**Kick-off: anode plate gantry robots**

A copper smelter wants its hand-slung crane work at the cooling pool replaced. We are to build a mirrored pair of floor-standing gantry robots. Each lifts a cast anode plate from the pool, turns it 90 degrees, weighs it and hangs it on a chain conveyor. We expect six pairs a year, each to a single customer's order.

**Plates**
- Body 988 x 976 mm and up to 54 mm thick, 380 to 450 kg. Rate each robot for 500 kg.
- Ears span 1,260 mm tip to tip, 30 mm thick and 60 mm high.

**Motion, each robot**
- Work window 4,150 mm along and 2,250 mm up. Speeds 1.5 m/s, 0.9 m/s and 30 degrees/s.
- Full cycle in 25 s, round the clock.
- Set-down within 2 mm of the taught position.

**Site**
- The two lanes are 3,670 mm apart. At the lowest pick the ears are 215 mm above the floor.
- Keep 7 m of floor clear between supports lengthwise. Overall floor length is at most 9.6 m.
- Clear height is 8.4 m. The slab allows 12 t for the pair.
- 380 V three-phase, 45 kW installed for the pair, and air at 6 bar.
- Wet, dusty hall. The smelter provides fence and light curtains.

**Safety**
- If power or air fails, a raised plate stays up and stays held.
- Running past the end of a stroke at full speed must not damage the machine.

**Cost and shop**
- Works cost at most €180,000 a pair, without cabinet and site work.
- We are steel fabricators who also assemble machines. Our saw takes 6 m and our mill 1 m. Sending long weldments out for machining would break the cost and the delivery date.

# The design

**What the plate and the clock ask for**

I take full strokes as the worst cycle. At 2 m/s² a 4,150 mm run takes 4.15/1.5 + 1.5/2 = 3.5 s. At 1.5 m/s² a full lift takes 2.25/0.9 + 0.9/1.5 = 3.1 s. Two runs, four lifts and two jaw movements of 1.2 s make 21.8 s. The turn fits inside the run, and about 3 s remain for weighing.

My mass budget is 630 kg for the carriage, 630 kg for the vertical ram, 275 kg for turning unit and gripper, and 500 kg of payload. That puts 2,035 kg on the long axis and 1,405 kg, or 13.8 kN, on the lift.

**One beam per lane, with the ram outside it**

A rope hoist would be light, but the plate would swing, and 2 mm would cost settling time. A telescopic mast saves height that we don't need: a one-piece ram reaches 7.59 m with its upper buffer fully pressed in, eye bolt included.

The ram could run between two beams, which avoids twist. A second beam of the same section weighs about 1.2 t before rails, so the pair would grow from 10.4 to 12.8 t, over the slab's limit. Thinner beams would save that, but still double the splices and feet to weld. I use one beam and hang the ram 450 mm outside its centre.

The beam is rectangular tube, 250 x 350 x 16 mm, I = 296 x 10⁶ mm⁴. On an 8.2 m span, 500 kg sinks it 4,905 x 8,200³ / (48 x 210,000 x 296 x 10⁶) = 0.9 mm. The same load twists it by about 0.00016 rad, which moves the jaws some 0.65 mm sideways at the lowest pick. The empty carriage adds a larger sag, but that repeats and is taught out.

Each end stands on a portal of two 300 mm square columns with 10 mm walls. An emergency hit on an end buffer gives about 31 kN at a height of 4.4 m. The outer columns take the larger share, about 9 kN each. Where the cable ports weaken one, 4.0 m lower, that is 36 kN m, or about 45 MPa.

**Straight guides on tubes that our mill can't take**

Rails need straight seats, and the beam is 8.5 m long. Contract machining is ruled out by the brief. So each rail and rack of the two long axes lies on a welded flat strip, topped with 4 mm of steel-filled epoxy cast against master straightedges. The beam's beds are cast after it is bolted down, so its own sag and twist drop out. The mill is left with seats and slots, which may just fit its 1 m.

One size 45 rail lies on top of the beam and one on its outer side. If the side rail takes all the weight, each of its two long blocks carries 10 kN downward. The overhang presses it with at most 20 kN x 285 mm / 330 mm / 2 = 9 kN, and accelerating with the ram low adds an estimated 14 kN. The blocks are rated at 125 kN.

**Racks for the long strokes**

A 50 mm ball screw about 5 m long whirls near 400 r/min; with a 40 mm lead it would have to turn at 2,250. Helical racks have no such limit.

- Travel: a 5.5 kW, 17.5 N m motor through 10:1 on a 50.9 mm pitch radius gives 3.2 kN after losses, 9 kN peak. Accelerating 2,035 kg at 2 m/s² needs 4.1 kN, briefly. Full speed is 2,810 of 3,000 r/min.
- Lift: 15 kW, 72 N m through 15:1 on 66.3 mm gives 15.4 kN against 13.8 kN of weight. Peak is 30 kN. Full speed is 1,945 of 2,000 r/min.
- Turn: a 2 kW motor works through 100:1 and a 4:1 ring gear, so 2,000 r/min gives 30 degrees/s. Plate and gripper have roughly 80 kg m²; reaching speed in 0.3 s takes about 140 N m. The reducer allows 900.

The travel and lift reducers sit on ground, slotted plates, and a push screw sets the mesh. Felt pinions grease both drives.

**Keeping the ram up and the stops intact**

The lift motor's brake holds about 23 kN, but only through key, reducer and pinion. Two spring-applied brakes therefore grip a ram rail directly: 2 x 12 kN is 1.7 times the loaded ram.

On travel and lift, limit switches act 10 mm past each end of the stroke and hydraulic buffers 30 mm past. Travel brings ½ x 2,035 x 1.5² = 2.3 kJ, about 2.6 kJ with the rotor, to a 3.7 kJ buffer. I estimate 2.7 kJ for the lift downward, against 3.7, and 1.4 kJ upward, against 1.8.

**Holding ears without trusting air**

Open hooks are simpler, but a plate can jump out of them. I use closed slots, 40 x 80 mm, in two legs that slide in from the sides. Open, the shoes on the legs are 1,300 mm apart, 20 mm clear of each ear tip. Shut, they are 1,000 mm apart and leave the body 6 mm a side.

A 63 mm cylinder pulls each leg with 1.68 kN. A 16 mm spring bolt then locks it, and air can only draw the bolt. If the plate slides and hits a shoe with an estimated 6 kN, the bolt sees 6,000/201 = 30 MPa of shear. Over the 14 mm from its guide to the middle of the jaw's plate it also sees 6,000 x 14 / 402 = 209 MPa of bending, so it is a hardened one.

**Weighing below the turn**

A scale above the ram would weigh the ram too. Here the lower gripper frame hangs on two 1 t shear-beam cells, one at each end, through rocker pins. Stay rods take side force and torque. A cell's tip meets a milled stop after 0.5 mm, at 125 percent of its rating, and that stop bears the load if a cell breaks. If the gripper lands on something, the frame lifts 3 mm off its pins and meets the upper tube's end plates.

**Cutting, sawing and welding six pairs a year**

At this volume nothing repays dies. Frames are mild steel S235, sawn from tube and flat or laser cut, then welded and painted. The beam is two lengths of 3,960 and 4,520 mm, butt welded 280 mm off mid-span. Brackets and cable mast are bent sheet. Most seats, threads and reamed holes come after welding. Motors, reducers, rails, racks, slewing ring, cylinders and cells are catalogue goods.

**Cables from floor to jaw**

Lines enter low on the outer near column, hang from a gland in the crosshead and pass through the beam. One energy chain follows the carriage and a second the ram. The tool's cable and hose drop through the slewing ring's bore, where 90 degrees of turn only twists them.

**Erecting and servicing it**

Columns are levelled, then crossheads and beam are bolted and dowelled. Beds, rails and rack follow, then the carriage with its travel drive, the ram, the lift and turning drives and the gripper. The crane holds the ram until its rail brakes are screwed on. The turning drive lifts out through the ram's foot with its pinion on.

**Check against the brief**

- 500 kg payload: sized for it; to be tested at 125 percent.
- Window, turn and speeds: met, 4,150 x 2,250 mm, 90 degrees, 1.5 m/s, 0.9 m/s and 30 degrees/s.
- Cycle of 25 s: 21.8 s by calculation, to be tested with weighing.
- Set-down within 2 mm: to be tested for the gripper, where payload sag and twist use about 1.1 mm. The 0.4 mm of backlash drawn at the ring gear adds up to 0.4 x 630 / 184 = 1.4 mm at an ear tip, so that mesh must be set closer. Missed for a plate that slides on the way, since slots and shoes leave it 5 to 6 mm each way. Before release the gripper must be changed to centre the plate and hold it; how it can do so while both jaws still reach their locks on the widest plate has to be worked out.
- Plate and ears: met, 5 mm a side and 20 mm in height in the slots.
- Lanes and pick height: met, 3,670 and 215 mm.
- Clear floor: met, 7.7 m against 7. Floor length: met, 8.7 m against 9.6.
- Height: met, 7.59 m against 8.4. Mass: not shown; about 10.4 t estimated and two 500 kg plates make 11.4 t of 12, too close for an estimate. The pieces' masses must be summed before release.
- Supply: met for 380 V and 6 bar. Power: missed; the motors alone are rated at 2 x (5.5 + 15 + 2) = 45 kW, and the 24 V supplies add about 0.5 kW. Either the turning motors must be smaller or the smelter be asked for more.
- Wet, dusty hall: guide blocks and slewing ring are sealed; the motors' protection class has yet to be specified. Round the clock means 1.26 million cycles a year: fatigue of welds and gears has to be worked out, service life to be tested.
- Power or air loss: met by spring brakes and bolts; to be proved at commissioning.
- Overrun: the travel and lift buffers can take the energy; the guide beds of ram and beam, which then see an estimated 40 to 50 kN a block, are to be tested. Turning: missed. It ends on bare steel posts, which full speed (½ x 80 x 0.52² = 11 J, without the rotor) could bend. Before release each post must get a buffer, sized for the rotor's energy and the motor's push as well, since no limit switch cuts this drive.
- Works cost: not costed; parts and hours must still be priced against the €180,000. Cast beds, sawn stock and catalogue drives serve it.
- Saw limit: met; no sawn length exceeds 6 m. Mill limit: to be tested. The carriage's seats on the beam's side span 995 mm of the mill's 1 m, and the weldment, 2.5 m tall with its mast, overhangs the table; how to clamp and reach it has to be worked out first. The gripper's frames are milled one end at a time.

Guarding: the open racks rely on the smelter's fence and on their height, since they mesh 4.4 and 4.8 m above the floor, out of reach from it. The ring gears can't, because whoever teaches a robot may stand inside the fence, within reach of them; so each has a guard of 2 mm sheet, the left robot's a mirrored copy of the right one's. Both guards are open below, where a hand can still reach the turning pinion beside the turntable. Before release that opening must be closed; the turntable's ears pass close under the pinion, so room for a floor has to be found. The ring gears are greased by hand with the guards off, so only with the drives locked off. The turntable passes only 2 mm under the turning pinion, so that height must be checked at assembly. The model still lacks the three changes due before release: a gripper that centres and holds the plate, buffers on the turning posts, and guards that are closed below the turning pinions. Smaller turning motors are a fourth, unless the smelter grants more power.

design.py (build123d, millimetres) builds the pieces and their assembly, and ends with product, the parts list, where each made piece names the folder of its shop programs. Part 1 of 4:

FILE: design.py
"""A mirrored pair of single-beam gantry robots for 500 kg anode plates: travel X, lift Z, turn R and a weighing gripper.

Sizes are given for the right-hand unit: x outward from the middle of the pair, y along the beam from the near portal, z up.
Heights on ram and tool hold with the ram at the bottom of its stroke.
"""

import math
from collections import defaultdict, namedtuple
from contextlib import contextmanager

from build123d import *
from build123d.topology.shape_core import SkipClean


OUT, IN, BACK, FRONT, UP, DOWN = (Vector(v) for v in ((1, 0, 0), (-1, 0, 0), (0, 1, 0), (0, -1, 0), (0, 0, 1), (0, 0, -1)))
ON_Z = (Align.CENTER, Align.CENTER, Align.MIN)
PITCH = {4: 0.7, 6: 1, 8: 1.25, 10: 1.5, 12: 1.75, 16: 2, 20: 2.5}  # ISO coarse threads
CLEAR = {4: 4.5, 6: 6.6, 8: 9, 10: 11, 12: 13.5, 16: 17.5, 20: 22, 24: 26}  # ISO 273 medium
COUNTERBORE = {8: (15, 9), 10: (18, 11), 12: (20, 13), 16: (26, 17)}  # across and deep, for ISO 4762 heads
COUNTERSINK = {6: (13.5, 4), 12: (27, 8), 16: (33.6, 10), 20: (40.3, 12)}  # across and key, for ISO 10642 heads
PLAY = 0.05  # between the moving parts of a bought unit


def both(v):
    return -v, v


def grid(xs, ys):
    return [(x, y) for x in xs for y in ys]


def row(count, pitch):
    return [(k - (count - 1) / 2) * pitch for k in range(count)]


def polar(r, angle):
    return r * math.cos(math.radians(angle)), r * math.sin(math.radians(angle))


def bolt_circle(d, angles=(45, 135, 225, 315)):
    return [polar(d / 2, a) for a in angles]


X_STROKE, Z_STROKE, R_STROKE, JAW_STROKE = 4150, 2250, 90, 150
LIMIT, OVERTRAVEL, R_OVERTRAVEL = 10, 30, 3  # from the end of the stroke to the limit switch, the buffer and the R stop
ANODE_W, ANODE_PLAY = 988, 6  # the cast plate's body, and its room to each shut jaw, so that a wide plate lets the jaws reach their locks
POSE = {"left": dict(side=-1, travel=1100, lift=0, turn=-92), "right": dict(side=1, travel=0, lift=50, turn=-40)}

# ---- Portals
SPAN, PORTAL_X, COLUMN_PITCH = 8200, 1300, 1100
INNER_X, OUTER_X = PORTAL_X - COLUMN_PITCH / 2, PORTAL_X + COLUMN_PITCH / 2
COLUMN, COLUMN_WALL, CAP_Z = 300, 10, 3600
BASE, BASE_T = 500, 30
ANCHORS = grid(both(205), both(110)) + grid(both(110), both(205))  # for the site's M24 anchors
LEVELLERS = grid(both(205), both(205))  # for M20 jacking screws, which come out after grouting
VENT = 40
COLUMN_L = CAP_Z - BASE_T
CAP, CAP_T, RIB_T = 450, 20, 15
CAP_BOLTS = grid((-190, -65, 65, 190), both(190))
DOWEL, CAP_DOWELS = 12, grid(both(100), (190,))  # ISO 2338; reamed through both plates once the frame is aligned
PORT, PORT_RIM, PORT_RIM_T, PORT_Z = 90, 135, 6, (470, 3450)
CABLE_HOLE, GROMMET_ROOM = 89, 110  # the cables' way through column, crosshead and beam
CONNECTOR_SCREWS, COLUMN_EARTH_Z = grid(both(50), both(90)), 660
HEAD_Z, HEAD_END_T, HEAD_RIB_X = CAP_Z + 2 * CAP_T, 10, 132
HEAD_L = COLUMN_PITCH + CAP - 2 * HEAD_END_T
COVER_T, COVER_SCREWS = 3, bolt_circle(115)  # on a port in the crosshead's top, by which the cables are drawn straight up the column
TRUNK_HOLE = 76  # under it; its gland bears the cables that hang in the column
SEAT_X, SEAT_L, SEAT_W, SEAT_T = 1435, 500, 280, 20
SEAT_Z = HEAD_Z + COLUMN

# ---- Beam
BEAM_X, BEAM_W, BEAM_H, BEAM_CORNER = 1385, 250, 350, 24
BEAM_WALL = 16  # the payload sinks the tool by less than 1 mm at mid-span
FOOT_W, FOOT_T = 380, 20
FOOT_BOLTS, FOOT_DOWELS, FOOT_RIB_Y = grid(both(162), (-65, 0, 65)), grid((162,), both(92)), 120
BEAM_Z = SEAT_Z + SEAT_T + FOOT_T
BEAM_TOP, BEAM_END_T = BEAM_Z + BEAM_H, 10
BEAM_Y0, BEAM_Y1 = -140, SPAN + 140
SPLICE_Y = 3820  # the beam is two sawn lengths, butt welded
DIAPHRAGM_T, DIAPHRAGM_Y = 10, (130, SPLICE_Y - 100, SPLICE_Y + 100, SPAN - 130)
HAND_HOLE_Z, EXIT_Y, EXIT_Z = 4110, 3250, 4080
CHAIN_BOX, CHAIN_BOX_SCREWS = (200, 150, 200), both(112)  # over the cables' exit; the X chain's cables plug in here
BRACKET_Y = [200 + 1680 * k for k in range(5)]
TRAY_X, TRAY_W, TRAY_H, TRAY_T, TRAY_Z, TRAY_OVERHANG = 1110, 270, 60, 3, 4215, 50
TRAY_SCREW_X, TRAY_SCREW_Y = 111, 17
BRACKET_SCREWS = grid(both(15), (-40, -110))  # along the beam, and below the tray

# ---- Profile rails and their blocks: size 45 on X and Z, size 30 on the jaws
Guide = namedtuple("Guide", "w h pitch screw bore block_w block_h block_l steel_l holes thread")
GUIDE_45 = Guide(45, 31.1, 105, 12, (20, 17), 86, 60, 139, 97, grid(both(30), both(30)), 12)
LONG_45 = GUIDE_45._replace(block_l=171, steel_l=129, holes=grid(both(40), both(30)))  # X runs on long blocks: those on the side rail carry nearly all the weight
GUIDE_30 = Guide(28, 22.8, 80, 8, (14, 12), 90, 42, 98, 70, grid(both(26), both(36)), 10)
# Each rail and rack of X and Z lies on one welded strip. No mill here takes the beam or the ram, so the seats on the strips
# are cast in levelling compound, against master straightedges that are set parallel within 0.05 by laser
PAD_W, PAD_T, BED_T, PAD_SHOULDER = 60, 20, 4, 4  # a pad's height includes its bed
LONG_RAIL, SHORT_RAIL = 36, 18  # screws in a length of rail; X takes one of each, with the two joints staggered
TOP_RAIL_X, SIDE_RAIL_Z = 1440, 4040
X_HOME = (SPAN - X_STROKE) / 2

# ---- Racks, pinions and drives
HELIX, BACKLASH = 19.528, 0.4
Rack = namedtuple("Rack", "module size hole_y screw lengths holes pad_w pad_t")  # hole_y: behind the pitch line; holes: in one length
X_RACK, Z_RACK = Rack(4, 40, 22, 8, 3, 12, 35, 26), Rack(5, 50, 30, 12, 3, 10, 40, 54)
RACK_PITCH, RACK_DOWEL, RACK_SHOULDER = 125, 10, 8
Gear = namedtuple("Gear", "module teeth helix")
Servo = namedtuple("Servo", "size length pilot shaft reach circle screw flange")
Reducer = namedtuple("Reducer", "size length elbow pilot pilot_h shaft reach circle screw")  # elbow: from the output axis to the motor, if it has a right angle
Pinion = namedtuple("Pinion", "gear hub hub_z teeth_z width key")  # hub_z, teeth_z: from the reducer's flange; key: DIN 6885 width, height, length, depth in the shaft
Retainer = namedtuple("Retainer", "name d t screw length")  # the disc that holds a pinion against its shaft's shoulder; the shaft's thread is DIN 332-2
LARGE_RETAINER, SMALL_RETAINER, Z_RETAINER = Retainer("Large retainer", 68, 15, 16, 40), Retainer("Small retainer", 44, 10, 12, 30), Retainer("Z retainer", 90, 15, 20, 50)
RETAINER_DRAW = 1
Drive = namedtuple("Drive", "servo reducer pinion retainer ratio")
X_DRIVE = Drive(Servo(180, 300, 114.3, 35, 79, 200, 12, 18), Reducer(142, 190, 0, 130, 15, 40, 97, 165, 10), Pinion(Gear(4, 24, HELIX), 76, 30, 71, 38, (12, 8, 63, 5)), LARGE_RETAINER, 10)
Z_DRIVE = Drive(Servo(220, 600, 200, 55, 110, 235, 12, 18), Reducer(220, 235, 280, 180, 30, 75, 138, 250, 16), Pinion(Gear(5, 25, HELIX), 110, 33, 109, 46, (20, 12, 100, 7.5)), Z_RETAINER, 15)
R_DRIVE = Drive(Servo(130, 240, 110, 22, 55, 145, 8, 12), Reducer(110, 170, 0, 90, 18, 32, 88, 120, 8), Pinion(Gear(4, 23, 0), 60, 30, 59, 40, (10, 8, 50, 5)), SMALL_RETAINER, 100)
RING_GEAR = Gear(4, 92, 0)
SOCKET = 35  # how far a motor's sockets stand out
DrivePlate = namedtuple("DrivePlate", "l w t slots screw seat push_block")  # heights of the two milled seats under it, and of the push screw's block
X_PLATE, Z_PLATE = DrivePlate(200, 280, 19, grid(both(65), both(118)), 12, 7, 30), DrivePlate(280, 330, 49, grid(both(112), both(138)), 16, 27, 60)
R_PLATE = DrivePlate(130, 234, 20, grid(both(35), both(95)), 12, 0, None)
DRIVE_SEAT_W, MESH_SHIFT, PUSH_GAP, PUSH_BLOCK, PUSH_BLOCK_W = 45, 12, 19, 30, 50
Greaser = namedtuple("Greaser", "gear width")  # a felt pinion that runs in the drive's pinion, fed through its axle
X_GREASER, Z_GREASER = Greaser(Gear(4, 18, -HELIX), 34), Greaser(Gear(5, 17, -HELIX), 42)
GREASER_AXLE, GREASER_SCREWS, GREASER_INLET, GREASER_HOLE = 12, grid((75,), both(15)), (105, 0), 14


def plate_eyes(plate):
    """Two M8 threads, to lift a drive by."""
    return grid((0,), both(plate.slots[-1][1]))


def pitch_radius(gear):
    return gear.module * gear.teeth / math.cos(math.radians(gear.helix)) / 2


def rack_length(rack):
    return rack.lengths * rack.holes * RACK_PITCH


def rack_screws(rack):
    return grid(row(rack.lengths * rack.holes, RACK_PITCH), (-rack.hole_y,))


def rack_dowels(rack):
    """Two in each length."""
    length = rack.holes * RACK_PITCH
    return grid([middle + s for middle in row(rack.lengths, length) for s in both(length / 2 - RACK_PITCH)], (-rack.hole_y,))


def greaser_offset(drive, greaser):
    return pitch_radius(drive.pinion.gear) + pitch_radius(greaser.gear)


X_RACK_X = 1291  # pitch line
X_PINION = (X_RACK_X - pitch_radius(X_DRIVE.pinion.gear), 250)
Z_RACK_Y, Z_RACK_Z0 = -20, 1275
Z_PINION = (Z_RACK_Y - pitch_radius(Z_DRIVE.pinion.gear), 4830)
R_PINION_Y = pitch_radius(RING_GEAR) + pitch_radius(R_DRIVE.pinion.gear)
X_GREASER_Y, Z_GREASER_Z = X_PINION[1] - greaser_offset(X_DRIVE, X_GREASER), Z_PINION[1] + greaser_offset(Z_DRIVE, Z_GREASER)

# ---- Buffers, limit switches and the ram's second brake
# At full speed with the anode and the motor's rotor, X brings 2.6 kJ, Z 2.7 kJ downward (its weight included) and 1.4 kJ upward.
Buffer = namedtuple("Buffer", "stroke length joules")
BUFFER, SHORT_BUFFER = Buffer(100, 330, 3700), Buffer(50, 225, 1800)
BUFFER_D, BUFFER_FLANGE, BUFFER_SCREWS = 64, (70, 120, 16), grid(both(22), both(47))
SWITCH, SWITCH_REACH, SWITCH_TAIL, SWITCH_GAP = 18, 35, 40, 5  # IEC 60947-5-2, M18 x 1; its face lies 35 beyond its nut
BRAKE_L, BRAKE_W, BRAKE_SEAT_T, BRAKE_Z, BRAKE_SCREWS = 230, 100, 12, (4105, 4400), grid(row(4, 55), (92,))  # two of 12 kN hold 1.7 times the loaded ram

# ---- Carriage; y counts from its middle
X_SEAT_T, Z_SEAT_T, BLOCK_SEAT, LONG_SEAT_L = 10, 30, (110, 90), 140
SADDLE_Z, SADDLE_T, SADDLE_HALF = BEAM_TOP + PAD_T + GUIDE_45.block_h + X_SEAT_T, 20, 400
SADDLE_TOP = SADDLE_Z + SADDLE_T
UPRIGHT_X, UPRIGHT_T, UPRIGHT_Z, UPRIGHT_HALF = BEAM_X + BEAM_W / 2 + PAD_T + GUIDE_45.block_h + X_SEAT_T, 25, 3810, 290
UPRIGHT_FACE = UPRIGHT_X + UPRIGHT_T
X_BLOCK_Y, Z_RAIL_Y, Z_BLOCK_Z, CARRIAGE_RIB_Y, SHELF_RIB_Y = 310, 95, (3915, 4615), 240, -250
X_STOP, X_STOP_X, X_BUFFER_Z, X_STRIKER = (70, 30, 180), 1358, SADDLE_TOP - 5, (60, 50, 20)
X_SWITCH_Y, X_CAM, Z_CAM = 330, (150, 30, 70), (200, 40, 10)  # a limit cam is longer than the overtravel and the buffer's stroke
Z_SWITCH_Z, Z_LIMIT_Z, SWITCH_ARM_T = 4060, (3950, 4600), 8  # the reference switch before the ram; behind it, the limit switches for the stroke's top and bottom
SHELF_EARTH, RAM_EARTH = (1400, -310), (-60, 1230)
LOCK_WASHER_T, EARTH_LUG_T, EARTH_LUG_L, EARTH_LUG_D = 0.8, 1.5, 28, 8
PUMP_X, PUMP_Y, PUMP_Z, PUMP_SCREWS = 2030, 230, 4170, both(50)
Z_BUFFER, TOP_BUFFER, Z_REST = (1592, 0), (1690, 200), (135, 80, 20)  # the buffer under the carriage; the one under the ram's cap, and the bracket that it lands on
BOX, BOX_AT, BOX_SCREWS = (250, 180, 130), (1175, -305), grid(both(105), (-70, 35))

# ---- Ram; x and y count from its middle
RAM_W, RAM_D, RAM_WALL, RAM_L = 200, 300, 10, 4150
RAM_X = UPRIGHT_FACE + Z_SEAT_T + GUIDE_45.block_h + PAD_T + RAM_W / 2
RAM_FOOT_Z, RAM_FOOT_T, RAM_FOOT_W, RAM_FOOT_Y = 975, 30, 290, (-208, 315)
RAM_Z = RAM_FOOT_Z + RAM_FOOT_T
RAM_TOP, RAM_CAP_T = RAM_Z + RAM_L, 30
Z_RAIL_Z0, Z_STOP_TOP, Z_STOP_T = 1090, 1265, 15
Z_STOP_RIB_Y = 25  # two gussets stand under the stop, one behind the other
Z_STRIKER, Z_STRIKER_X, Z_STRIKER_SCREWS = (50, 90, 8), 1600 - RAM_X, grid((0,), both(35))
RAM_HOLE, RAM_HOLE_Z = 64, 1135
Z_CAM_X, Z_CAM_Z, Z_CAM_SCREWS = -45, (1760, 3115), both(70)  # two reference marks, by which the controller checks the encoder in each lift
Z_LIMIT_CAM_Z = (Z_LIMIT_Z[0] - Z_STROKE - LIMIT - Z_CAM[0] / 2, Z_LIMIT_Z[1] + LIMIT + Z_CAM[0] / 2)  # on the ram's back; each reaches only its own switch
Z_CAM_TRACKS = ((FRONT, Z_CAM_Z), (BACK, Z_LIMIT_CAM_Z))
DUCT_W, DUCT_H, DUCT_T, DUCT_Z0, DUCT_L = 120, 60, 4, 1335, 3765
SHELF_T, SHELF_TOP = 12, 5085
SHELF_Z = SHELF_TOP - SHELF_T
Z_POST_Z = Z_STOP_TOP + Z_STRIKER[2] + Z_STROKE + OVERTRAVEL + SHORT_BUFFER.length
Z_REST_TOP = RAM_TOP - BUFFER.length - OVERTRAVEL

# ---- Energy chains
Chain = namedtuple("Chain", "width radius pitch screws")
X_CHAIN, Z_CHAIN = Chain(180, 200, 91, both(60)), Chain(100, 160, 67, both(32))
CHAIN_H, CHAIN_INSIDE, CHAIN_WALL, CHAIN_END = 64, 44, 8, 80
CHEEK_T, CHEEK_SCREWS = 12, both(25)  # the two side plates that hold a chain's fixed end
X_CHAIN_FIXED, X_CHAIN_MOVING, X_LOOP_HOME = 3000, -420, 620
X_CHAIN_Z = TRAY_Z + TRAY_T + CHAIN_H / 2 + X_CHAIN.radius
Z_CHAIN_Y = -(RAM_D + DUCT_W) / 2
Z_CHAIN_X = RAM_X + RAM_W / 2 - DUCT_T - CHAIN_H / 2 - Z_CHAIN.radius
Z_CHAIN_FIXED, Z_CHAIN_MOVING, Z_LOOP_HOME = SHELF_TOP + 210, 1500, 5620
MAST_W, MAST_LEG, MAST_T, MAST_L, MAST_HOLE_Z = 170, 125, 4, 1200, 80
MAST_X = Z_CHAIN_X - Z_CHAIN.radius - CHAIN_H / 2
AIR, POWER, EARTH = "blue plastic", "#3a1512 rubber", "#8fb52a plastic"
TRUNK = [(16, -21, -9), (22, 0, -7), (12, 20, -9), (11, -22, 12), (8, -10, 12), (8, 0, 12), (8, 10, 12), (10, 21, 12, AIR), (8, -28, 2, EARTH)]  # the X chain's cables: diameter, across, above
MOTOR_LANES, TOOL_LANES, SWITCH_LANES = [(11, 30, 0, POWER), (8, 18, 0)], [(8, -6, 0, POWER), (10, 6, 0)], [(5, -18, 0), (5, -28, 0)]  # the Z chain's
EARTH_LANE = (6, -18, 14, EARTH)
TOW_T, TOW_SCREWS = 5, grid(both(55), (40,))


def cheek_places(chain):
    return both((chain.width + CHEEK_T) / 2 + 0.5)


# ---- Rotary unit
PILOT, RING_H, RING_INNER_H, RING_RACE, RING_BORE, RING_COLLAR = 2, 55, 48, 280, 190, 352
RING_TOP, RING_BED_T = RAM_FOOT_Z + PILOT, 2
INNER_BOLTS = bolt_circle(230, range(0, 360, 45))
OUTER_BOLTS = bolt_circle(320, [q + a for q in range(0, 360, 90) for a in (15, 75)])
TABLE, TABLE_T, EAR_R, EAR_W, TOOL_HOLE = 380, 30, 232, 70, 64
TABLE_SEAT, DRAINS = RING_RACE - 10, bolt_circle(200, range(0, 360, 90))
TABLE_Z = RING_TOP - RING_H + PILOT - TABLE_T
R_POST, R_POST_R, R_POST_ANGLE, R_POST_L = 35, 210, 123, RAM_FOOT_Z - TABLE_Z - 4  # two hard stops under the ram's foot
R_SWITCH_X, R_SWITCH_Y, R_PINION_HOLE = 228, 47, 112
R_SWITCHES = grid((R_SWITCH_X,), both(R_SWITCH_Y))
R_BRACKET_T, R_BRACKET_L, R_BRACKET_W, R_BRACKET_H = 5, 170, 180, 135
R_BRACKET_Z = RAM_Z + 4
R_HOLDER_T, R_HOLDER_L, R_HOLDER_W, R_SWITCH_HOLE = 3, 40, 144, 32  # brings the switches down to the turntable's ears
R_SWITCH_Z = TABLE_Z + TABLE_T + SWITCH_GAP + SWITCH_REACH
R_BRACKET_SCREWS = grid(both(40), (55, 110))
GUARD_T, GUARD_X, GUARD_Y, GUARD_H = 2, (-230, 345), (-214, 321), 78
GUARD_SCREWS = {"front": grid(both(80), (-180,)), "rear": grid(both(134), (265,))}

# ---- Gripper; x counts along it from the middle
UPPER, UPPER_HALF, LOWER, LOWER_HALF, TOOL_WALL, TOOL_CORNER, TOOL_CAP_T, TUBE_GAP = 100, 525, 90, 695, 8, 12, 6, 65
TUBE_HOLE = 51  # the cables' way through both tubes
UPPER_Z = TABLE_Z - UPPER
LOWER_Z = UPPER_Z - TUBE_GAP - LOWER
# At each end the lower frame hangs by a rocker pin on a shear-beam cell, which bears weight only. Four stay rods across the gripper
# and one along it take side force, roll and torque. Set down on something, the frame lifts off the pins and meets the upper caps
END_T, END_RIM, LIFT_GAP = 25, 5, 3  # the plates on the tubes' ends
CAP_FACE, END_TOP, HANGER_W = UPPER_HALF + END_T, TABLE_Z + END_RIM, LOWER + 2 * END_RIM
CELL, CELL_L, CELL_X, CELL_Z, CELL_HOLES, CELL_CABLE_HOLE = 32, 130, CAP_FACE + 8, 805, (16, 41.4, 117.6), 20
CELL_SEAT_T, CELL_ROOT, CELL_RELIEF, CELL_STOP_GAP = 28, 56, (50, 3), 0.5  # the cell's tip meets its stop at 125 % of the rated load
ROCKER, ROCKER_L, ROCKER_X, CUP, CUP_L, CUP_DEPTH, NOSE = 12, 40, CELL_X + CELL_HOLES[2], 20, 60, 12, (55, 60, 25)
STAY, STAY_T, STAY_Y, STAY_Z, STAY_THREAD, KEY_HOLE = 100, 16, -25, (752, 876), 22, 22
LONG_STAY = (LOWER_HALF + END_T / 2 - STAY, CELL_Z - CELL_SEAT_T / 2)  # x and z of its eye on the cell's seat
POST_L, POST_H, POST_BOX_Z, POST_AIR_Z, POST_HOLE = 180, 220, 575, 465, 40
POST_Z = LOWER_Z - POST_H
POST_BOX_SCREWS, POST_AIR_SCREWS = both(65), both(40)
JAW_PAD_T, JAW_RAIL_X, JAW_RAIL_HOLES, JAW_BLOCK_X = 12, 480, 5, (490, 595)
JAW_PLATE_T, JAW_PLATE_X0, JAW_W = 18, 445, 100
JAW_TOP = LOWER_Z - JAW_PAD_T - GUIDE_30.block_h
CYLINDER_Z, CYLINDER_BORE, CYLINDER_CAP, CYLINDER_CAP_L, CYLINDER_ROD = 490, 63, 75, 32, 20
CYLINDER_BODY, ROD_OUT, ROD_THREAD, TIE_RODS = 96, 25, 32, grid(both(28), both(28))  # SC series, bore 63; the body without its stroke
EYE_REACH, PIN, PIN_HEAD, FORK_W, CLEVIS_W, CLEVIS_REACH, ROD_NUT, LUG_T = 32, 16, 22, 70, 32, 64, 8, 15
CLIP_GROOVE, CLIP_T = 12, 1.3  # DIN 6799
BARREL_X0, BARREL_X1 = EYE_REACH + CYLINDER_CAP_L, EYE_REACH + CYLINDER_BODY + JAW_STROKE - CYLINDER_CAP_L
ROD_SHOULDER = BARREL_X1 + CYLINDER_CAP_L + ROD_OUT + JAW_STROKE  # with the jaw open
REAR_PIN_X = POST_L / 2 + EYE_REACH
ROD_PIN_X = REAR_PIN_X + ROD_SHOULDER + ROD_NUT + CLEVIS_REACH
VALVE_SCREWS = grid((EYE_REACH + 8, EYE_REACH + 24), (0,))
LEG_X, LEG_T, LEG_Z, LEG_SLOT, LEG_SLOT_Z, LEG_SLOT_R, LEG_LEAD_IN = ROD_PIN_X + 28, 50, 150, (40, 80), 215, 11, 3
LEG_TOP = JAW_TOP - JAW_PLATE_T
SHOE, SHOE_T = (116, 80), LEG_X - JAW_STROKE - ANODE_W / 2 - ANODE_PLAY  # shut, the shoes keep the anode's body between them
# A spring bolt locks each jaw, open and shut; air only draws it
LOCK, LOCK_STROKE, LOCK_HOLE, LOCK_X, LOCK_Y, LOCK_Z = 16, 20, 18, 590, 65, LOWER_Z + LOWER / 2
LOCK_SCREWS, LOCK_PORT, LOCK_PISTON, LOCK_PISTON_Z, LOCK_PISTON_L = grid(both(20), both(18)), 22, 25, -29, 12


# ---- Features that many pieces share

def shape(*points):
    with BuildSketch() as sketch:
        Polygon(*points, align=None)
    return sketch.sketch


def hollow_section(w, h, wall, corner=None):
    corner = corner or 2 * wall
    with BuildSketch() as sketch:
        RectangleRounded(w, h, corner)
        RectangleRounded(w - 2 * wall, h - 2 * wall, corner - wall, mode=Mode.SUBTRACT)
    return sketch.sketch


def rounded(w, h, r):
    with BuildSketch() as sketch:
        RectangleRounded(w, h, r)
    return sketch.sketch


def channel(w, h, wall):
    return shape((-w / 2, 0), (w / 2, 0), (w / 2, h), (w / 2 - wall, h), (w / 2 - wall, wall), (wall - w / 2, wall), (wall - w / 2, h), (-w / 2, h))


def turned(*points):
    """Half of a round piece's section, as (radius, z)."""
    return Plane.XZ * shape(*points)


def steps_of(*lengths):
    """Half of a stepped shaft's section, from (diameter, z from, z to)."""
    return turned((0, lengths[0][1]), *[(d / 2, z) for d, z0, z1 in lengths for z in (z0, z1)], (0, lengths[-1][2]))


def rounds(d, points, way, length, mode=Mode.ADD):
    with Locations(*[Plane(Vector(p), z_dir=way) for p in points]):
        Cylinder(d / 2, length, align=ON_Z, mode=mode)


def holes(d, points, way, depth):
    rounds(d, points, way, depth, Mode.SUBTRACT)


def through(d, spots, t):
    holes(d, [(x, y, 0) for x, y in spots], UP, t)


def blind_threads(d, points, way, depth):
    core, drilled = (d - PITCH[d]) / 2, depth + 3 * PITCH[d]
    hole = Solid.revolve(turned((0, 0), (d / 2, 0), (d / 2, depth), (core, depth), (core, drilled), (0, drilled + core / math.tan(math.radians(59)))).face(), 360, Axis.Z)
    add([Plane(Vector(p), z_dir=way) * hole for p in points], mode=Mode.SUBTRACT)


def block(x0, x1, y0, y1, z0, z1, mode=Mode.ADD):
    with Locations(((x0 + x1) / 2, (y0 + y1) / 2, (z0 + z1) / 2)):
        Box(abs(x1 - x0), abs(y1 - y0), abs(z1 - z0), mode=mode)


def lead_in(d, point, way, size=1):
    """A chamfer at the mouth of a bore."""
    with Locations(Plane(Vector(point), z_dir=way)):
        Cone(d / 2 + size, d / 2, size, align=ON_Z, mode=Mode.SUBTRACT)


def gusset(reach, height, t, toe=10, top=10, snipe=15):
    """A rib in a corner: x along the plate, y up the wall; its root is clipped to clear the weld."""
    with BuildPart() as part:
        extrude(shape((snipe, 0), (reach, 0), (reach, toe), (top, height), (0, height), (0, snipe)), t / 2, both=True)
    return part.part


# A bent piece: a flat base on a plane, and flanges that are bent 90 degrees at its edges, inside radius one thickness.
# A flange's edge runs from a to b with the base on its left; its outline is (along the edge, out from the end of the bend).
Sheet = namedtuple("Sheet", "t plane base flanges")
Flange = namedtuple("Flange", "a b up outline")


def flange(a, b, up, length):
    width = math.dist(a, b)
    return Flange(a, b, up, [(0, 0), (width, 0), (width, length), (0, length)])


def folded(sheet):
    t = sheet.t
    with BuildPart() as part:
        extrude(shape(*sheet.base), t, dir=UP)
        for a, b, up, outline in sheet.flanges:
            a, b = Vector(a), Vector(b)
            along = (b - a).normalized()
            out, centre = along.cross(UP), a + UP * (2 * t if up > 0 else -t)
            revolve(Face(Wire.make_polygon([a, b, b + UP * t, a + UP * t])), Axis(centre, along * -up), 90)
            extrude(Face(Wire.make_polygon([centre + out * t + along * s + UP * up * h for s, h in outline])), t, dir=out)
    return part.part.transform_shape(Matrix(sheet.plane.location.wrapped.Transformation()))


# ---- Portals

def make_column():
    with BuildPart() as part:
        extrude(hollow_section(COLUMN, COLUMN, COLUMN_WALL), COLUMN_L)
    return part.part


def make_cable_column():
    with BuildPart() as part:
        add(make_column())
        holes(PORT, [(0, -COLUMN / 2, z - BASE_T) for z in PORT_Z], BACK, COLUMN_WALL)
        holes(CABLE_HOLE, [(0, COLUMN / 2, PORT_Z[0] - BASE_T)], FRONT, COLUMN_WALL)  # behind the connector
        holes(6, [(x, COLUMN / 2, PORT_Z[0] - BASE_T + z) for x, z in CONNECTOR_SCREWS], FRONT, COLUMN_WALL)
        holes(8, [(0, COLUMN / 2, COLUMN_EARTH_Z - BASE_T)], FRONT, COLUMN_WALL)  # earth screw
    return part.part


def make_base_plate():
    with BuildPart() as part:
        Box(BASE, BASE, BASE_T, align=ON_Z)
        through(CLEAR[24], ANCHORS, BASE_T)
        through(20, LEVELLERS, BASE_T)
        through(VENT, [(0, 0)], BASE_T)
    return part.part


def make_foot_gusset():
    return gusset(95, 300, 20, toe=220)


def make_cap_plate():
    with BuildPart() as part:
        Box(CAP, CAP, CAP_T, align=ON_Z)
        through(CLEAR[20], CAP_BOLTS, CAP_T)
        through(DOWEL, CAP_DOWELS, CAP_T)
        through(GROMMET_ROOM, [(0, 0)], CAP_T)
    return part.part


def make_cap_rib():
    return gusset(70, 70, 20, toe=15, top=15, snipe=12)


def make_port_collar():
    with BuildPart() as part:
        Cylinder(PORT_RIM / 2, PORT_RIM_T, align=ON_Z)
        through(PORT, [(0, 0)], PORT_RIM_T)
    return part.part


def make_crosshead():
    outer = OUTER_X - PORTAL_X
    with BuildPart() as part:
        extrude(Plane.YZ * hollow_section(COLUMN, COLUMN, COLUMN_WALL), HEAD_L / 2, both=True)
        holes(TRUNK_HOLE, [(outer, 0, -COLUMN / 2)], UP, COLUMN_WALL)
        holes(CABLE_HOLE, [(BEAM_X - PORTAL_X, 0, COLUMN / 2)], DOWN, COLUMN_WALL)
        holes(PORT, [(outer, 0, COLUMN / 2)], DOWN, COLUMN_WALL)
        holes(6, [(outer + x, y, COLUMN / 2) for x, y in COVER_SCREWS], DOWN, COLUMN_WALL)
    return part.part


def make_hand_hole_cover():
    with BuildPart() as part:
        Cylinder(PORT_RIM / 2, COVER_T, align=ON_Z)
        through(CLEAR[6], COVER_SCREWS, COVER_T)
    return part.part


def make_crosshead_end():
    with BuildPart() as part:
        extrude(rounded(COLUMN, COLUMN, COLUMN_WALL), HEAD_END_T)
    return part.part


def make_crosshead_flange():
    with BuildPart() as part:
        Box(CAP, CAP, CAP_T, align=ON_Z)
        through(20, CAP_BOLTS, CAP_T)
        through(DOWEL, CAP_DOWELS, CAP_T)
        through(CABLE_HOLE, [(0, 0)], CAP_T)
    return part.part


def make_crosshead_rib():
    return gusset(70, 220, RIB_T, toe=15, top=15)


def make_beam_seat():
    with BuildPart() as part:
        Box(SEAT_L, SEAT_W, SEAT_T, align=ON_Z)
        through(16, [(BEAM_X - SEAT_X + x, y) for x, y in FOOT_BOLTS], SEAT_T)
        through(DOWEL, [(BEAM_X - SEAT_X + x, y) for x, y in FOOT_DOWELS], SEAT_T)
        through(CABLE_HOLE, [(BEAM_X - SEAT_X, 0)], SEAT_T)
    return part.part


# ---- Beam

def beam_length(y0, y1):
    """A length of the beam, with the threads of its tray brackets; its origin is on its axis at y0."""
    with BuildPart() as part:
        extrude(Plane.XZ * hollow_section(BEAM_W, BEAM_H, BEAM_WALL, BEAM_CORNER), y1 - y0, dir=BACK)
        holes(8, [(-BEAM_W / 2, y + dy - y0, TRAY_Z + dz - BEAM_Z - BEAM_H / 2) for y in BRACKET_Y if y0 < y < y1 for dy, dz in BRACKET_SCREWS], OUT, BEAM_WALL)
    return part.part


def make_right_front_beam():
    with BuildPart() as part:
        add(beam_length(BEAM_Y0, SPLICE_Y))
        holes(CABLE_HOLE, [(0, -BEAM_Y0, -BEAM_H / 2)], UP, BEAM_WALL)
        holes(CABLE_HOLE, [(-BEAM_W / 2, y - BEAM_Y0, z - BEAM_Z - BEAM_H / 2) for y, z in ((0, HAND_HOLE_Z), (EXIT_Y, EXIT_Z))], OUT, BEAM_WALL)
        holes(6, [(-BEAM_W / 2, EXIT_Y + y - BEAM_Y0, EXIT_Z - BEAM_Z - BEAM_H / 2) for y in CHAIN_BOX_SCREWS], OUT, BEAM_WALL)
    return part.part


def make_left_front_beam():
    with BuildPart() as part:
        add(mirror(make_right_front_beam(), Plane.YZ, mode=Mode.PRIVATE))
    return part.part


def make_rear_beam():
    return beam_length(SPLICE_Y, BEAM_Y1)


def make_beam_diaphragm():
    with BuildPart() as part:  # it is ground to fit the tube as delivered, and drawn touching
        extrude(rounded(BEAM_W - 2 * BEAM_WALL, BEAM_H - 2 * BEAM_WALL, BEAM_CORNER), DIAPHRAGM_T)
        through(130, [(0, EXIT_Z - BEAM_Z - BEAM_H / 2 + 15)], DIAPHRAGM_T)
    return part.part


def make_beam_end():
    with BuildPart() as part:
        extrude(rounded(BEAM_W, BEAM_H, BEAM_WALL), BEAM_END_T)
    return part.part


def make_beam_foot():
    with BuildPart() as part:
        Box(FOOT_W, SEAT_W, FOOT_T, align=ON_Z)
        through(CLEAR[16], FOOT_BOLTS, FOOT_T)
        through(DOWEL, FOOT_DOWELS, FOOT_T)
        through(GROMMET_ROOM, [(0, 0)], FOOT_T)
    return part.part


def make_beam_gusset():
    return gusset(60, 125, RIB_T, toe=15, snipe=12)


def pad(length, y0, y1, t, shoulder_y, hole, spots):
    """A seat whose shoulder stands from y0 to shoulder_y."""
    with BuildPart() as part:
        block(-length / 2, length / 2, y0, y1, 0, t)
        block(-length / 2, length / 2, y0, shoulder_y, t, t + PAD_SHOULDER)
        through(hole, spots, t)
    return part.part


def rail_pad(count):
    with BuildPart() as part:
        Box(count * GUIDE_45.pitch, PAD_W, PAD_T - BED_T, align=ON_Z)
        through(GUIDE_45.screw, grid(row(count, GUIDE_45.pitch), (0,)), PAD_T)
    return part.part


def make_rail_pad():
    return rail_pad(LONG_RAIL + SHORT_RAIL)


def make_z_rail_pad():
    return rail_pad(LONG_RAIL)


def make_rail_bed(count):
    # The shoulder takes the side of a size 45 profile rail.
    return pad(count * GUIDE_45.pitch, -PAD_W / 2, PAD_W / 2, BED_T, -GUIDE_45.w / 2, CLEAR[GUIDE_45.screw], grid(row(count, GUIDE_45.pitch), (0,)))


def rack_pad_edges(rack):
    """y counts from the rack's pitch line toward its teeth; the pad ends clear behind the pinion's tips."""
    back = rack.module - rack.size - RACK_SHOULDER
    return back, back + rack.pad_w


def rack_pad(rack, depth=None):
    t = rack.pad_t - BED_T
    with BuildPart() as part:
        block(*both(rack_length(rack) / 2), *rack_pad_edges(rack), 0, t)
        through(RACK_DOWEL, rack_dowels(rack), t)
        if depth:
            blind_threads(rack.screw, [(x, y, t) for x, y in rack_screws(rack)], DOWN, depth)
        else:
            through(rack.screw, rack_screws(rack), t)
    return part.part


def make_x_rack_pad():
    return rack_pad(X_RACK)


def make_rack_bed(rack):
    with BuildPart() as part:
        add(pad(rack_length(rack), *rack_pad_edges(rack), BED_T, rack.module - rack.size, CLEAR[rack.screw], rack_screws(rack)))
        through(RACK_DOWEL, rack_dowels(rack), BED_T)
    return part.part


def make_x_stop():
    with BuildPart() as part:
        Box(*X_STOP, align=ON_Z)
        holes(10, [(x, X_STOP[1] / 2, X_BUFFER_Z - BEAM_TOP + z) for x, z in BUFFER_SCREWS], FRONT, X_STOP[1])
    return part.part


def make_x_cam():
    with BuildPart() as part:
        Box(*X_CAM, align=ON_Z)
    return part.part


def tray_bracket_sheet(t=6, width=100, root=145, arm=45):
    """Its origin lies on the beam's side, level with the tray's underside, in the middle of the flanges."""
    reach = BEAM_X - BEAM_W / 2 - TRAY_X + TRAY_W / 2
    x0, top = 2 * t, -2 * t
    base = [(x0, top), (x0, -root), (x0 + 25, -root), (120, -arm), (reach, -arm), (reach, top)]
    return Sheet(t, Plane((0, -width / 2, 0), x_dir=IN, z_dir=BACK), base, [flange((reach, top), (x0 + t, top), 1, width - 2 * t), flange((x0, top - t), (x0, -root), 1, width - 2 * t)])


def make_tray_bracket():
    sheet = tray_bracket_sheet()
    with BuildPart() as part:
        add(folded(sheet))
        holes(6, [(TRAY_X - BEAM_X + BEAM_W / 2 + x, y, 0) for x, y in grid(both(TRAY_SCREW_X), both(TRAY_SCREW_Y))], DOWN, sheet.t)
        holes(CLEAR[8], [(0, y, z) for y, z in BRACKET_SCREWS], IN, sheet.t)
    return part.part


TRAY_JOINT, TRAY_HOLE_Y = BRACKET_Y[2], EXIT_Y - 19
FRONT_TRAY = (BRACKET_Y[0] - TRAY_OVERHANG, TRAY_JOINT - 1, [y - TRAY_SCREW_Y for y in BRACKET_Y[:3]])  # from, to, screws
REAR_TRAY = (TRAY_JOINT + 1, BRACKET_Y[-1] + TRAY_OVERHANG, [y + TRAY_SCREW_Y for y in BRACKET_Y[2:]])


def tray(y0, y1, screws):
    with BuildPart() as part:
        extrude(Plane.YZ * channel(TRAY_W, TRAY_H, TRAY_T), y1 - y0, dir=OUT)
        through(CLEAR[6], grid([y - y0 for y in screws], both(TRAY_SCREW_X)), TRAY_T)
    return part.part


def make_front_tray():
    with BuildPart() as part:
        add(tray(*FRONT_TRAY))
        through(CLEAR[6], grid([X_CHAIN_FIXED - CHAIN_END / 2 + y - FRONT_TRAY[0] for y in CHEEK_SCREWS], cheek_places(X_CHAIN)), TRAY_T)
        through(CABLE_HOLE, [(TRAY_HOLE_Y - FRONT_TRAY[0], 0)], TRAY_T)
    return part.part


def make_rear_tray():
    return tray(*REAR_TRAY)


# ---- Carriage

def block_screws(centres, pattern=GUIDE_45.holes):
    return [(x + dx, y + dy) for x, y in centres for dx, dy in pattern]


TOP_BLOCKS, SIDE_BLOCKS, Z_BLOCKS = grid((TOP_RAIL_X,), both(X_BLOCK_Y)), grid(both(X_BLOCK_Y), (SIDE_RAIL_Z,)), grid(both(Z_RAIL_Y), Z_BLOCK_Z)
TOP_BLOCK_HOLES = [(across, along) for along, across in LONG_45.holes]
SIDE_BLOCK_SCREWS = block_screws(SIDE_BLOCKS, LONG_45.holes)
X_PLATE_SCREWS = [(X_PINION[0] + x, X_PINION[1] + y) for x, y in X_PLATE.slots]
Z_PLATE_SCREWS = [(Z_PINION[0] + y, Z_PINION[1] + z) for y, z in Z_PLATE.slots]
SADDLE_TOW_SCREWS = [(TRAY_X + x, y - SADDLE_HALF) for x, y in TOW_SCREWS]
SHELF_BOX_SCREWS = [(BOX_AT[0] + x, BOX_AT[1] + y) for x, y in BOX_SCREWS]
R_PLATE_SCREWS = [(y, R_PINION_Y + x) for x, y in R_PLATE.slots]
TRUNK_Y = -315


def make_saddle():
    """The plate that rides over the beam; its origin lies on the upright's face"""
    def local(spots):
        return [(x - UPRIGHT_X, y) for x, y in spots]
    tow, edge = TRAY_X - X_CHAIN.width / 2 - 10, X_PINION[0] - 165
    with BuildPart() as part:
        extrude(shape(*local([(UPRIGHT_X, -SADDLE_HALF), (UPRIGHT_X, SADDLE_HALF), (round(edge), SADDLE_HALF), (round(edge), -250), (tow, -310), (tow, -SADDLE_HALF)])), SADDLE_T, dir=UP)
        through(CLEAR[12], local(block_screws(TOP_BLOCKS, TOP_BLOCK_HOLES)), SADDLE_T)
        through(145, local([X_PINION]), SADDLE_T)
        through(X_PLATE.screw, local(X_PLATE_SCREWS), SADDLE_T)
        through(10, local(SADDLE_TOW_SCREWS), SADDLE_T)
        through(SWITCH, local(grid((X_STOP_X,), both(X_SWITCH_Y))), SADDLE_T)
        for d, spots in ((CLEAR[8], GREASER_SCREWS), (GREASER_HOLE, [GREASER_INLET])):
            through(d, local([(X_PINION[0] + across, X_GREASER_Y - along) for along, across in spots]), SADDLE_T)
    return part.part


def make_upright():
    """The plate between beam and ram: x along the beam, y up from its lower edge."""
    def local(spots):
        return [(y, z - UPRIGHT_Z) for y, z in spots]
    half = [(170, UPRIGHT_Z), (SADDLE_HALF, BEAM_Z - 10), (SADDLE_HALF, SADDLE_TOP + 15), (UPRIGHT_HALF, 4600), (UPRIGHT_HALF, SHELF_Z)]
    with BuildPart() as part:
        extrude(shape(*local(half + [(-y, z) for y, z in reversed(half)])), UPRIGHT_T, dir=UP)
        through(CLEAR[12], local(SIDE_BLOCK_SCREWS + block_screws(Z_BLOCKS)), UPRIGHT_T)
        through(175, local([Z_PINION]), UPRIGHT_T)
        through(Z_PLATE.screw, local(Z_PLATE_SCREWS), UPRIGHT_T)
        through(12, local([(Z_RAIL_Y + y, level + z) for level in BRAKE_Z for z, y in BRAKE_SCREWS]), UPRIGHT_T)
        for d, spots in ((CLEAR[8], GREASER_SCREWS), (GREASER_HOLE, [GREASER_INLET])):
            through(d, local([(Z_PINION[0] + across, Z_GREASER_Z + along) for along, across in spots]), UPRIGHT_T)
    return part.part


def make_carriage_rib():
    return gusset(230, 215, RIB_T, toe=25, top=25)


def block_seat(guide, length, t):
    with BuildPart() as part:
        Box(length, BLOCK_SEAT[1], t, align=ON_Z)
        through(CLEAR[12], guide.holes, t)  # for a size 45 guide block
    return part.part


def make_x_block_seat():
    return block_seat(LONG_45, LONG_SEAT_L, X_SEAT_T)


def make_z_block_seat():
    return block_seat(GUIDE_45, BLOCK_SEAT[0], Z_SEAT_T)


def make_z_datum_seat():
    # The shoulders of two of these take the sides of the front rail's size 45 blocks, and hold the ram plumb
    return pad(BLOCK_SEAT[0], -BLOCK_SEAT[1] / 2 - 10, BLOCK_SEAT[1] / 2, Z_SEAT_T, -GUIDE_45.block_w / 2, CLEAR[12], GUIDE_45.holes)


def drive_seat(plate):
    """One of two strips under a drive's plate, milled with the block seats"""
    with BuildPart() as part:
        Box(plate.l, DRIVE_SEAT_W, plate.seat, align=ON_Z)
        through(CLEAR[plate.screw], grid(both(plate.slots[-1][0]), (0,)), plate.seat)
    return part.part


def make_x_drive_seat():
    return drive_seat(X_PLATE)


def make_z_drive_seat():
    return drive_seat(Z_PLATE)


def make_brake_seat():
    with BuildPart() as part:
        Box(BRAKE_L, 50, BRAKE_SEAT_T, align=ON_Z)
        through(CLEAR[12], [(x, 0) for x, _ in BRAKE_SCREWS], BRAKE_SEAT_T)
    return part.part


def make_x_striker():
    with BuildPart() as part:
        Box(*X_STRIKER, align=ON_Z)
    return part.part


def make_z_rest():
    with BuildPart() as part:
        Box(*Z_REST, align=(Align.MIN, Align.CENTER, Align.MIN))
    return part.part


def make_shelf():
    """Lies on the upright and carries the mast and the junction box."""
    def local(spots):
        return [(x - UPRIGHT_X, y) for x, y in spots]
    inner, outer, neck = BOX_AT[0] - BOX[0] / 2 - 10, MAST_X + MAST_LEG + 3, 1480
    with BuildPart() as part:
        extrude(shape(*local([(inner, -SADDLE_HALF), (outer, -SADDLE_HALF), (outer, Z_CHAIN_Y + MAST_W / 2 + 10), (UPRIGHT_FACE, -100), (UPRIGHT_FACE, UPRIGHT_HALF), (neck + 60, UPRIGHT_HALF), (neck, 120), (neck, -212), (inner, -212)])), SHELF_T, dir=UP)
        through(CABLE_HOLE, local([(TRAY_X + 15, TRUNK_Y)]), SHELF_T)
        through(CLEAR[6], local(SHELF_BOX_SCREWS), SHELF_T)
        through(8, local([SHELF_EARTH]), SHELF_T)
    return part.part


def make_shelf_rib():
    with BuildPart() as part:
        extrude(shape((15, 0), (500, 0), (500, 15), (340, 90), (0, 90), (0, 15)), RIB_T / 2, both=True)
    return part.part


def mast_sheet():
    """Its origin lies on the inside of its back, at the foot."""
    half = MAST_W / 2 - 2 * MAST_T
    base = [(-half, 0), (half, 0), (half, MAST_L), (-half, MAST_L)]
    return Sheet(MAST_T, Plane((-MAST_T, 0, 0), x_dir=BACK, z_dir=OUT), base, [flange(base[k], base[(k + 1) % 4], 1, MAST_LEG - 2 * MAST_T) for k in (1, 3)])


def make_mast():
    with BuildPart() as part:
        add(folded(mast_sheet()))
        holes(CABLE_HOLE, [(0, 0, MAST_HOLE_Z)], IN, MAST_T)
        holes(CLEAR[6], [(0, y, Z_CHAIN_FIXED + CHAIN_END / 2 + z - SHELF_TOP) for y, z in grid(cheek_places(Z_CHAIN), CHEEK_SCREWS)], IN, MAST_T)
    return part.part


def make_stop_post():
    with BuildPart() as part:
        Box(*BUFFER_FLANGE[:2], UPRIGHT_Z - Z_POST_Z, align=ON_Z)
        blind_threads(10, [(x, y, 0) for x, y in BUFFER_SCREWS], UP, 18)
    return part.part


def push_block(plate):
    with BuildPart() as part:
        Box(PUSH_BLOCK, PUSH_BLOCK_W, plate.push_block, align=ON_Z)
        holes(12, [(-PUSH_BLOCK / 2, 0, plate.push_block - PUSH_BLOCK / 2)], OUT, PUSH_BLOCK)
    return part.part


def make_push_block():
    return push_block(X_PLATE)


def make_z_push_block():
    return push_block(Z_PLATE)


def make_switch_arm():
    reach = RAM_X + Z_CAM_X - UPRIGHT_FACE
    with BuildPart() as part:
        extrude(shape((0, -35), (reach + 25, -22), (reach + 25, 22), (0, 35)), SWITCH_ARM_T, dir=UP)
        through(SWITCH, [(reach, 0)], SWITCH_ARM_T)
    return part.part


PUMP_ARM_T = 10


def make_pump_arm():
    with BuildPart() as part:
        block(0, PUMP_X + 75 - UPRIGHT_FACE, -40, 40, 0, PUMP_ARM_T)
        through(CLEAR[8], [(PUMP_X + x - UPRIGHT_FACE, 0) for x in PUMP_SCREWS], PUMP_ARM_T)
    return part.part


def drive_plate(plate, reducer):
    """Carries a reducer on its top, and slides along x to set the mesh"""
    with BuildPart() as part:
        extrude(rounded(plate.l, plate.w, 10), plate.t)
        through(reducer.pilot, [(0, 0)], plate.t)  # H7, for the reducer's pilot
        lead_in(reducer.pilot, (0, 0, plate.t), DOWN)
        through(8, plate_eyes(plate), plate.t)
        through(CLEAR[reducer.screw], bolt_circle(reducer.circle), plate.t)
        through(*COUNTERBORE[reducer.screw][:1], bolt_circle(reducer.circle), COUNTERBORE[reducer.screw][1])
        with BuildSketch():
            with Locations(*plate.slots):
                SlotCenterToCenter(MESH_SHIFT, CLEAR[plate.screw])
        extrude(amount=plate.t, mode=Mode.SUBTRACT)
    return part.part


def make_x_drive_plate():
    return drive_plate(X_PLATE, X_DRIVE.reducer)


def make_z_drive_plate():
    return drive_plate(Z_PLATE, Z_DRIVE.reducer)


def make_r_drive_plate():
    return drive_plate(R_PLATE, R_DRIVE.reducer)


def countersunk(d, spots, t):
    through(CLEAR[d], spots, t)
    for x, y in spots:
        lead_in(CLEAR[d], (x, y, t), DOWN, (COUNTERSINK[d][0] - CLEAR[d]) / 2)


def retainer(disc):
    with BuildPart() as part:
        Cylinder(disc.d / 2, disc.t, align=ON_Z)
        countersunk(disc.screw, [(0, 0)], disc.t)
    return part.part


def make_large_retainer():
    return retainer(LARGE_RETAINER)


def make_small_retainer():
    return retainer(SMALL_RETAINER)


def make_z_retainer():
    return retainer(Z_RETAINER)


TOW_H = X_CHAIN_Z + X_CHAIN.radius - CHAIN_H / 2 - SADDLE_TOP


def towing_bracket_sheet():
    """Its origin lies on the saddle's front edge."""
    half, low, high = X_CHAIN.width / 2, 2 * TOW_T, TOW_H - 2 * TOW_T
    base = [(-half, low), (half, low), (half, high), (-half, high)]
    return Sheet(TOW_T, Plane((0, 0, 0), x_dir=OUT, z_dir=FRONT), base, [flange(base[0], base[1], -1, 60), flange(base[2], base[3], 1, 95)])


def make_towing_bracket():
    with BuildPart() as part:
        add(folded(towing_bracket_sheet()))
        through(CLEAR[10], TOW_SCREWS, TOW_T)
        holes(CLEAR[6], [(x, X_CHAIN_MOVING - CHAIN_END / 2 + SADDLE_HALF, TOW_H) for x in X_CHAIN.screws], DOWN, TOW_T)
    return part.part

# ---- Ram

def make_right_ram():
    with BuildPart() as part:
        extrude(hollow_section(RAM_W, RAM_D, RAM_WALL), RAM_L)
        holes(RAM_HOLE, [(0, -RAM_D / 2, RAM_HOLE_Z - RAM_Z)], BACK, RAM_WALL)
        for way, levels in Z_CAM_TRACKS:
            holes(6, [Vector(Z_CAM_X, 0, z + dz - RAM_Z) + way * RAM_D / 2 for z in levels for dz in Z_CAM_SCREWS], -way, RAM_WALL)
        holes(10, [(RAM_W / 2, y, R_BRACKET_Z + z - RAM_Z) for y, z in R_BRACKET_SCREWS], IN, RAM_WALL)
        holes(8, [(RAM_W / 2, RAM_EARTH[0], RAM_EARTH[1] - RAM_Z)], IN, RAM_WALL)
    return part.part


def make_left_ram():
    with BuildPart() as part:
        add(mirror(make_right_ram(), Plane.YZ, mode=Mode.PRIVATE))
    return part.part


def make_z_rack_pad():
    return rack_pad(Z_RACK, depth=24)


def make_ram_foot():
    with BuildPart() as part:
        extrude(Pos(0, sum(RAM_FOOT_Y) / 2) * rounded(RAM_FOOT_W, RAM_FOOT_Y[1] - RAM_FOOT_Y[0], 15), RAM_FOOT_T)
        through(RING_RACE, [(0, 0)], PILOT + RING_BED_T)  # centres the slewing ring
        through(CABLE_HOLE, [(0, 0)], RAM_FOOT_T)
        through(12, INNER_BOLTS, RAM_FOOT_T)
        through(R_PINION_HOLE, [(0, R_PINION_Y)], RAM_FOOT_T)  # the R drive lifts out through it, pinion and all
        through(R_PLATE.screw, R_PLATE_SCREWS, RAM_FOOT_T)
        through(6, GUARD_SCREWS["front"] + GUARD_SCREWS["rear"], RAM_FOOT_T)
    return part.part


def make_ring_bed():
    """Cast against a flat ring after the foot is welded on, in place of facing the whole ram"""
    with BuildPart() as part:
        Cylinder(RING_RACE / 2, RING_BED_T, align=ON_Z)
        through(RING_BORE, [(0, 0)], RING_BED_T)
        through(CLEAR[12], INNER_BOLTS, RING_BED_T)
    return part.part


def make_ram_cap():
    """Closes the ram; its wing carries the buffer for the bottom of the stroke."""
    w, d, x, y = RAM_W / 2, RAM_D / 2, TOP_BUFFER[0] - RAM_X, TOP_BUFFER[1]
    with BuildPart() as part:
        extrude(shape((w, -d), (w, d), (x + 45, y + 70), (x - 45, y + 70), (x - 45, y - 70), (-w, 0), (-w, -d)), RAM_CAP_T, dir=UP)
        through(20, [(0, 0)], RAM_CAP_T)
        through(10, [(x + dx, y + dy) for dx, dy in BUFFER_SCREWS], RAM_CAP_T)
    return part.part


def make_ram_gusset():
    return gusset(38, 75, 10, snipe=10)


def make_duct():
    with BuildPart() as part:
        extrude(Plane.YZ * channel(DUCT_W, DUCT_H, DUCT_T), DUCT_L, dir=OUT)
        through(CLEAR[6], grid([Z_CHAIN_MOVING + CHAIN_END / 2 - DUCT_Z0], Z_CHAIN.screws), DUCT_T)
    return part.part


def make_z_stop():
    """Carries the dark plate that meets the buffer under the carriage; x counts from the ram's inner face."""
    middle = Z_STRIKER_X + RAM_W / 2
    with BuildPart() as part:
        block(middle - Z_STRIKER[0] / 2, 0, -50, 50, 0, Z_STOP_T)
        through(6, [(middle + x, y) for x, y in Z_STRIKER_SCREWS], Z_STOP_T)
    return part.part


def make_z_striker():
    with BuildPart() as part:
        Box(*Z_STRIKER, align=ON_Z)
        countersunk(6, Z_STRIKER_SCREWS, Z_STRIKER[2])
    return part.part


def make_tool_gusset():
    return gusset(130, 88, 10, top=15, snipe=10)


def make_z_cam():
    with BuildPart() as part:
        Box(*Z_CAM, align=ON_Z)
        countersunk(6, grid(Z_CAM_SCREWS, (0,)), Z_CAM[2])
    return part.part


def r_bracket_sheet():
    """Its origin lies on the ram's outer face, level with its own underside."""
    t = R_BRACKET_T
    x0, half, high = 2 * t, R_BRACKET_W / 2 - 2 * t, R_BRACKET_H - 2 * t
    run = R_BRACKET_L - x0 - t
    base = [(x0, -half), (R_BRACKET_L, -half), (R_BRACKET_L, half), (x0, half)]
    return Sheet(t, Plane.XY, base, [Flange((x0 + t, -half), base[1], 1, [(0, 0), (run, 0), (run, 20), (15, high), (0, high)]),
                                     Flange(base[2], (x0 + t, half), 1, [(0, 0), (run, 0), (run, high), (run - 15, high), (0, 20)]),
                                     flange((x0, half - t), (x0, t - half), 1, high)])


def make_r_bracket():
    with BuildPart() as part:
        add(folded(r_bracket_sheet()))
        holes(CLEAR[10], [(0, y, z) for y, z in R_BRACKET_SCREWS], OUT, R_BRACKET_T)
        through(R_SWITCH_HOLE, [(x - RAM_W / 2, y) for x, y in R_SWITCHES], R_BRACKET_T)
    return part.part


def r_switch_holder_sheet():
    """A stirrup under the R bracket; its origin lies on its underside."""
    t = R_HOLDER_T
    x, y = R_HOLDER_L / 2, R_HOLDER_W / 2 - 2 * t
    base = [(-x, -y), (x, -y), (x, y), (-x, y)]
    return Sheet(t, Plane.XY, base, [flange(base[k], base[k + 1], 1, R_BRACKET_Z - R_SWITCH_Z - t) for k in (0, 2)])


def make_r_switch_holder():
    with BuildPart() as part:
        add(folded(r_switch_holder_sheet()))
        through(SWITCH, grid((0,), both(R_SWITCH_Y)), R_HOLDER_T)
    return part.part


def make_r_stop_post():
    with BuildPart() as part:
        Cylinder(R_POST / 2, R_POST_L, align=ON_Z)
    return part.part


def guard_sheet(half):
    """One half of the gear guard: a deck that lies on the ram's foot, with three skirts."""
    t, way = GUARD_T, 1 if half == "rear" else -1
    x0, x1, far = GUARD_X[0] + 2 * t, GUARD_X[1] - 2 * t, abs(GUARD_Y[half == "rear"]) - 2 * t
    ram_x, ram_y, split, drive_y = R_PLATE.w / 2 + 5, RAM_D / 2 + 8, 0.5, R_PINION_Y + R_PLATE.l / 2 + 7
    opening = [(-ram_x, ram_y), (-ram_x, drive_y), (ram_x, drive_y)] if half == "rear" else [(ram_x, ram_y)]
    (near, far_side), reach = [R_SWITCH_X + x for x in both(R_HOLDER_L / 2 + 3)], R_HOLDER_W / 2 + 3
    switches = [(near, split), (near, reach), (far_side, reach), (far_side, split)]
    deck = [(x0, split), (-RAM_FOOT_W / 2, split), (-RAM_FOOT_W / 2, ram_y), *opening, (ram_x, split), *switches, (x1, split), (x1, far), (x0, far)]
    edges = [((x1, split), (x1, far - t)), ((x1 - t, far), (x0 + t, far)), ((x0, far - t), (x0, split))]
    return Sheet(t, Plane.XY, [(x, way * y) for x, y in deck][::way], [flange(*[(x, way * y) for x, y in edge][::way], -1, GUARD_H - t) for edge in edges])


def guard(half):
    with BuildPart() as part:
        add(folded(guard_sheet(half)))
        through(CLEAR[6], GUARD_SCREWS[half], GUARD_T)
    return part.part


def make_right_front_guard():
    return guard("front")


def make_left_front_guard():
    with BuildPart() as part:
        add(mirror(make_right_front_guard(), Plane.YZ, mode=Mode.PRIVATE))
    return part.part


def make_right_rear_guard():
    return guard("rear")


def make_left_rear_guard():
    with BuildPart() as part:
        add(mirror(make_right_rear_guard(), Plane.YZ, mode=Mode.PRIVATE))
    return part.part


# ---- Gripper

def make_turntable():
    """Its two ears pass under the R switches, and meet the stop posts; x lies midway between them."""
    with BuildPart() as part:
        with BuildSketch():
            Circle(TABLE / 2)
            for way in (-1, 1):
                with Locations(Rot(0, 0, way * (R_POST_ANGLE - R_STROKE / 2 - R_OVERTRAVEL)) * Pos(EAR_R - 60, -way * (R_POST + EAR_W) / 2)):
                    RectangleRounded(120, EAR_W, 5)
        extrude(amount=TABLE_T)
        with BuildSketch(Plane.XY.offset(TABLE_T)):  # the seat, which centres it on the ring gear
            Circle(RING_COLLAR / 2)
            Circle(TABLE_SEAT / 2, mode=Mode.SUBTRACT)
        extrude(amount=-PILOT, mode=Mode.SUBTRACT)
        through(CLEAR[8], DRAINS, TABLE_T)
        through(CLEAR[12], OUTER_BOLTS, TABLE_T)
        through(TOOL_HOLE, [(0, 0)], TABLE_T)
    return part.part


def tool_tube(size, half):
    with BuildPart() as part:
        extrude(Plane.YZ * hollow_section(size, size, TOOL_WALL, TOOL_CORNER), half, both=True)
        holes(TUBE_HOLE, [(0, 0, -size / 2)], UP, size)
    return part.part


def make_upper_tube():
    return tool_tube(UPPER, UPPER_HALF)
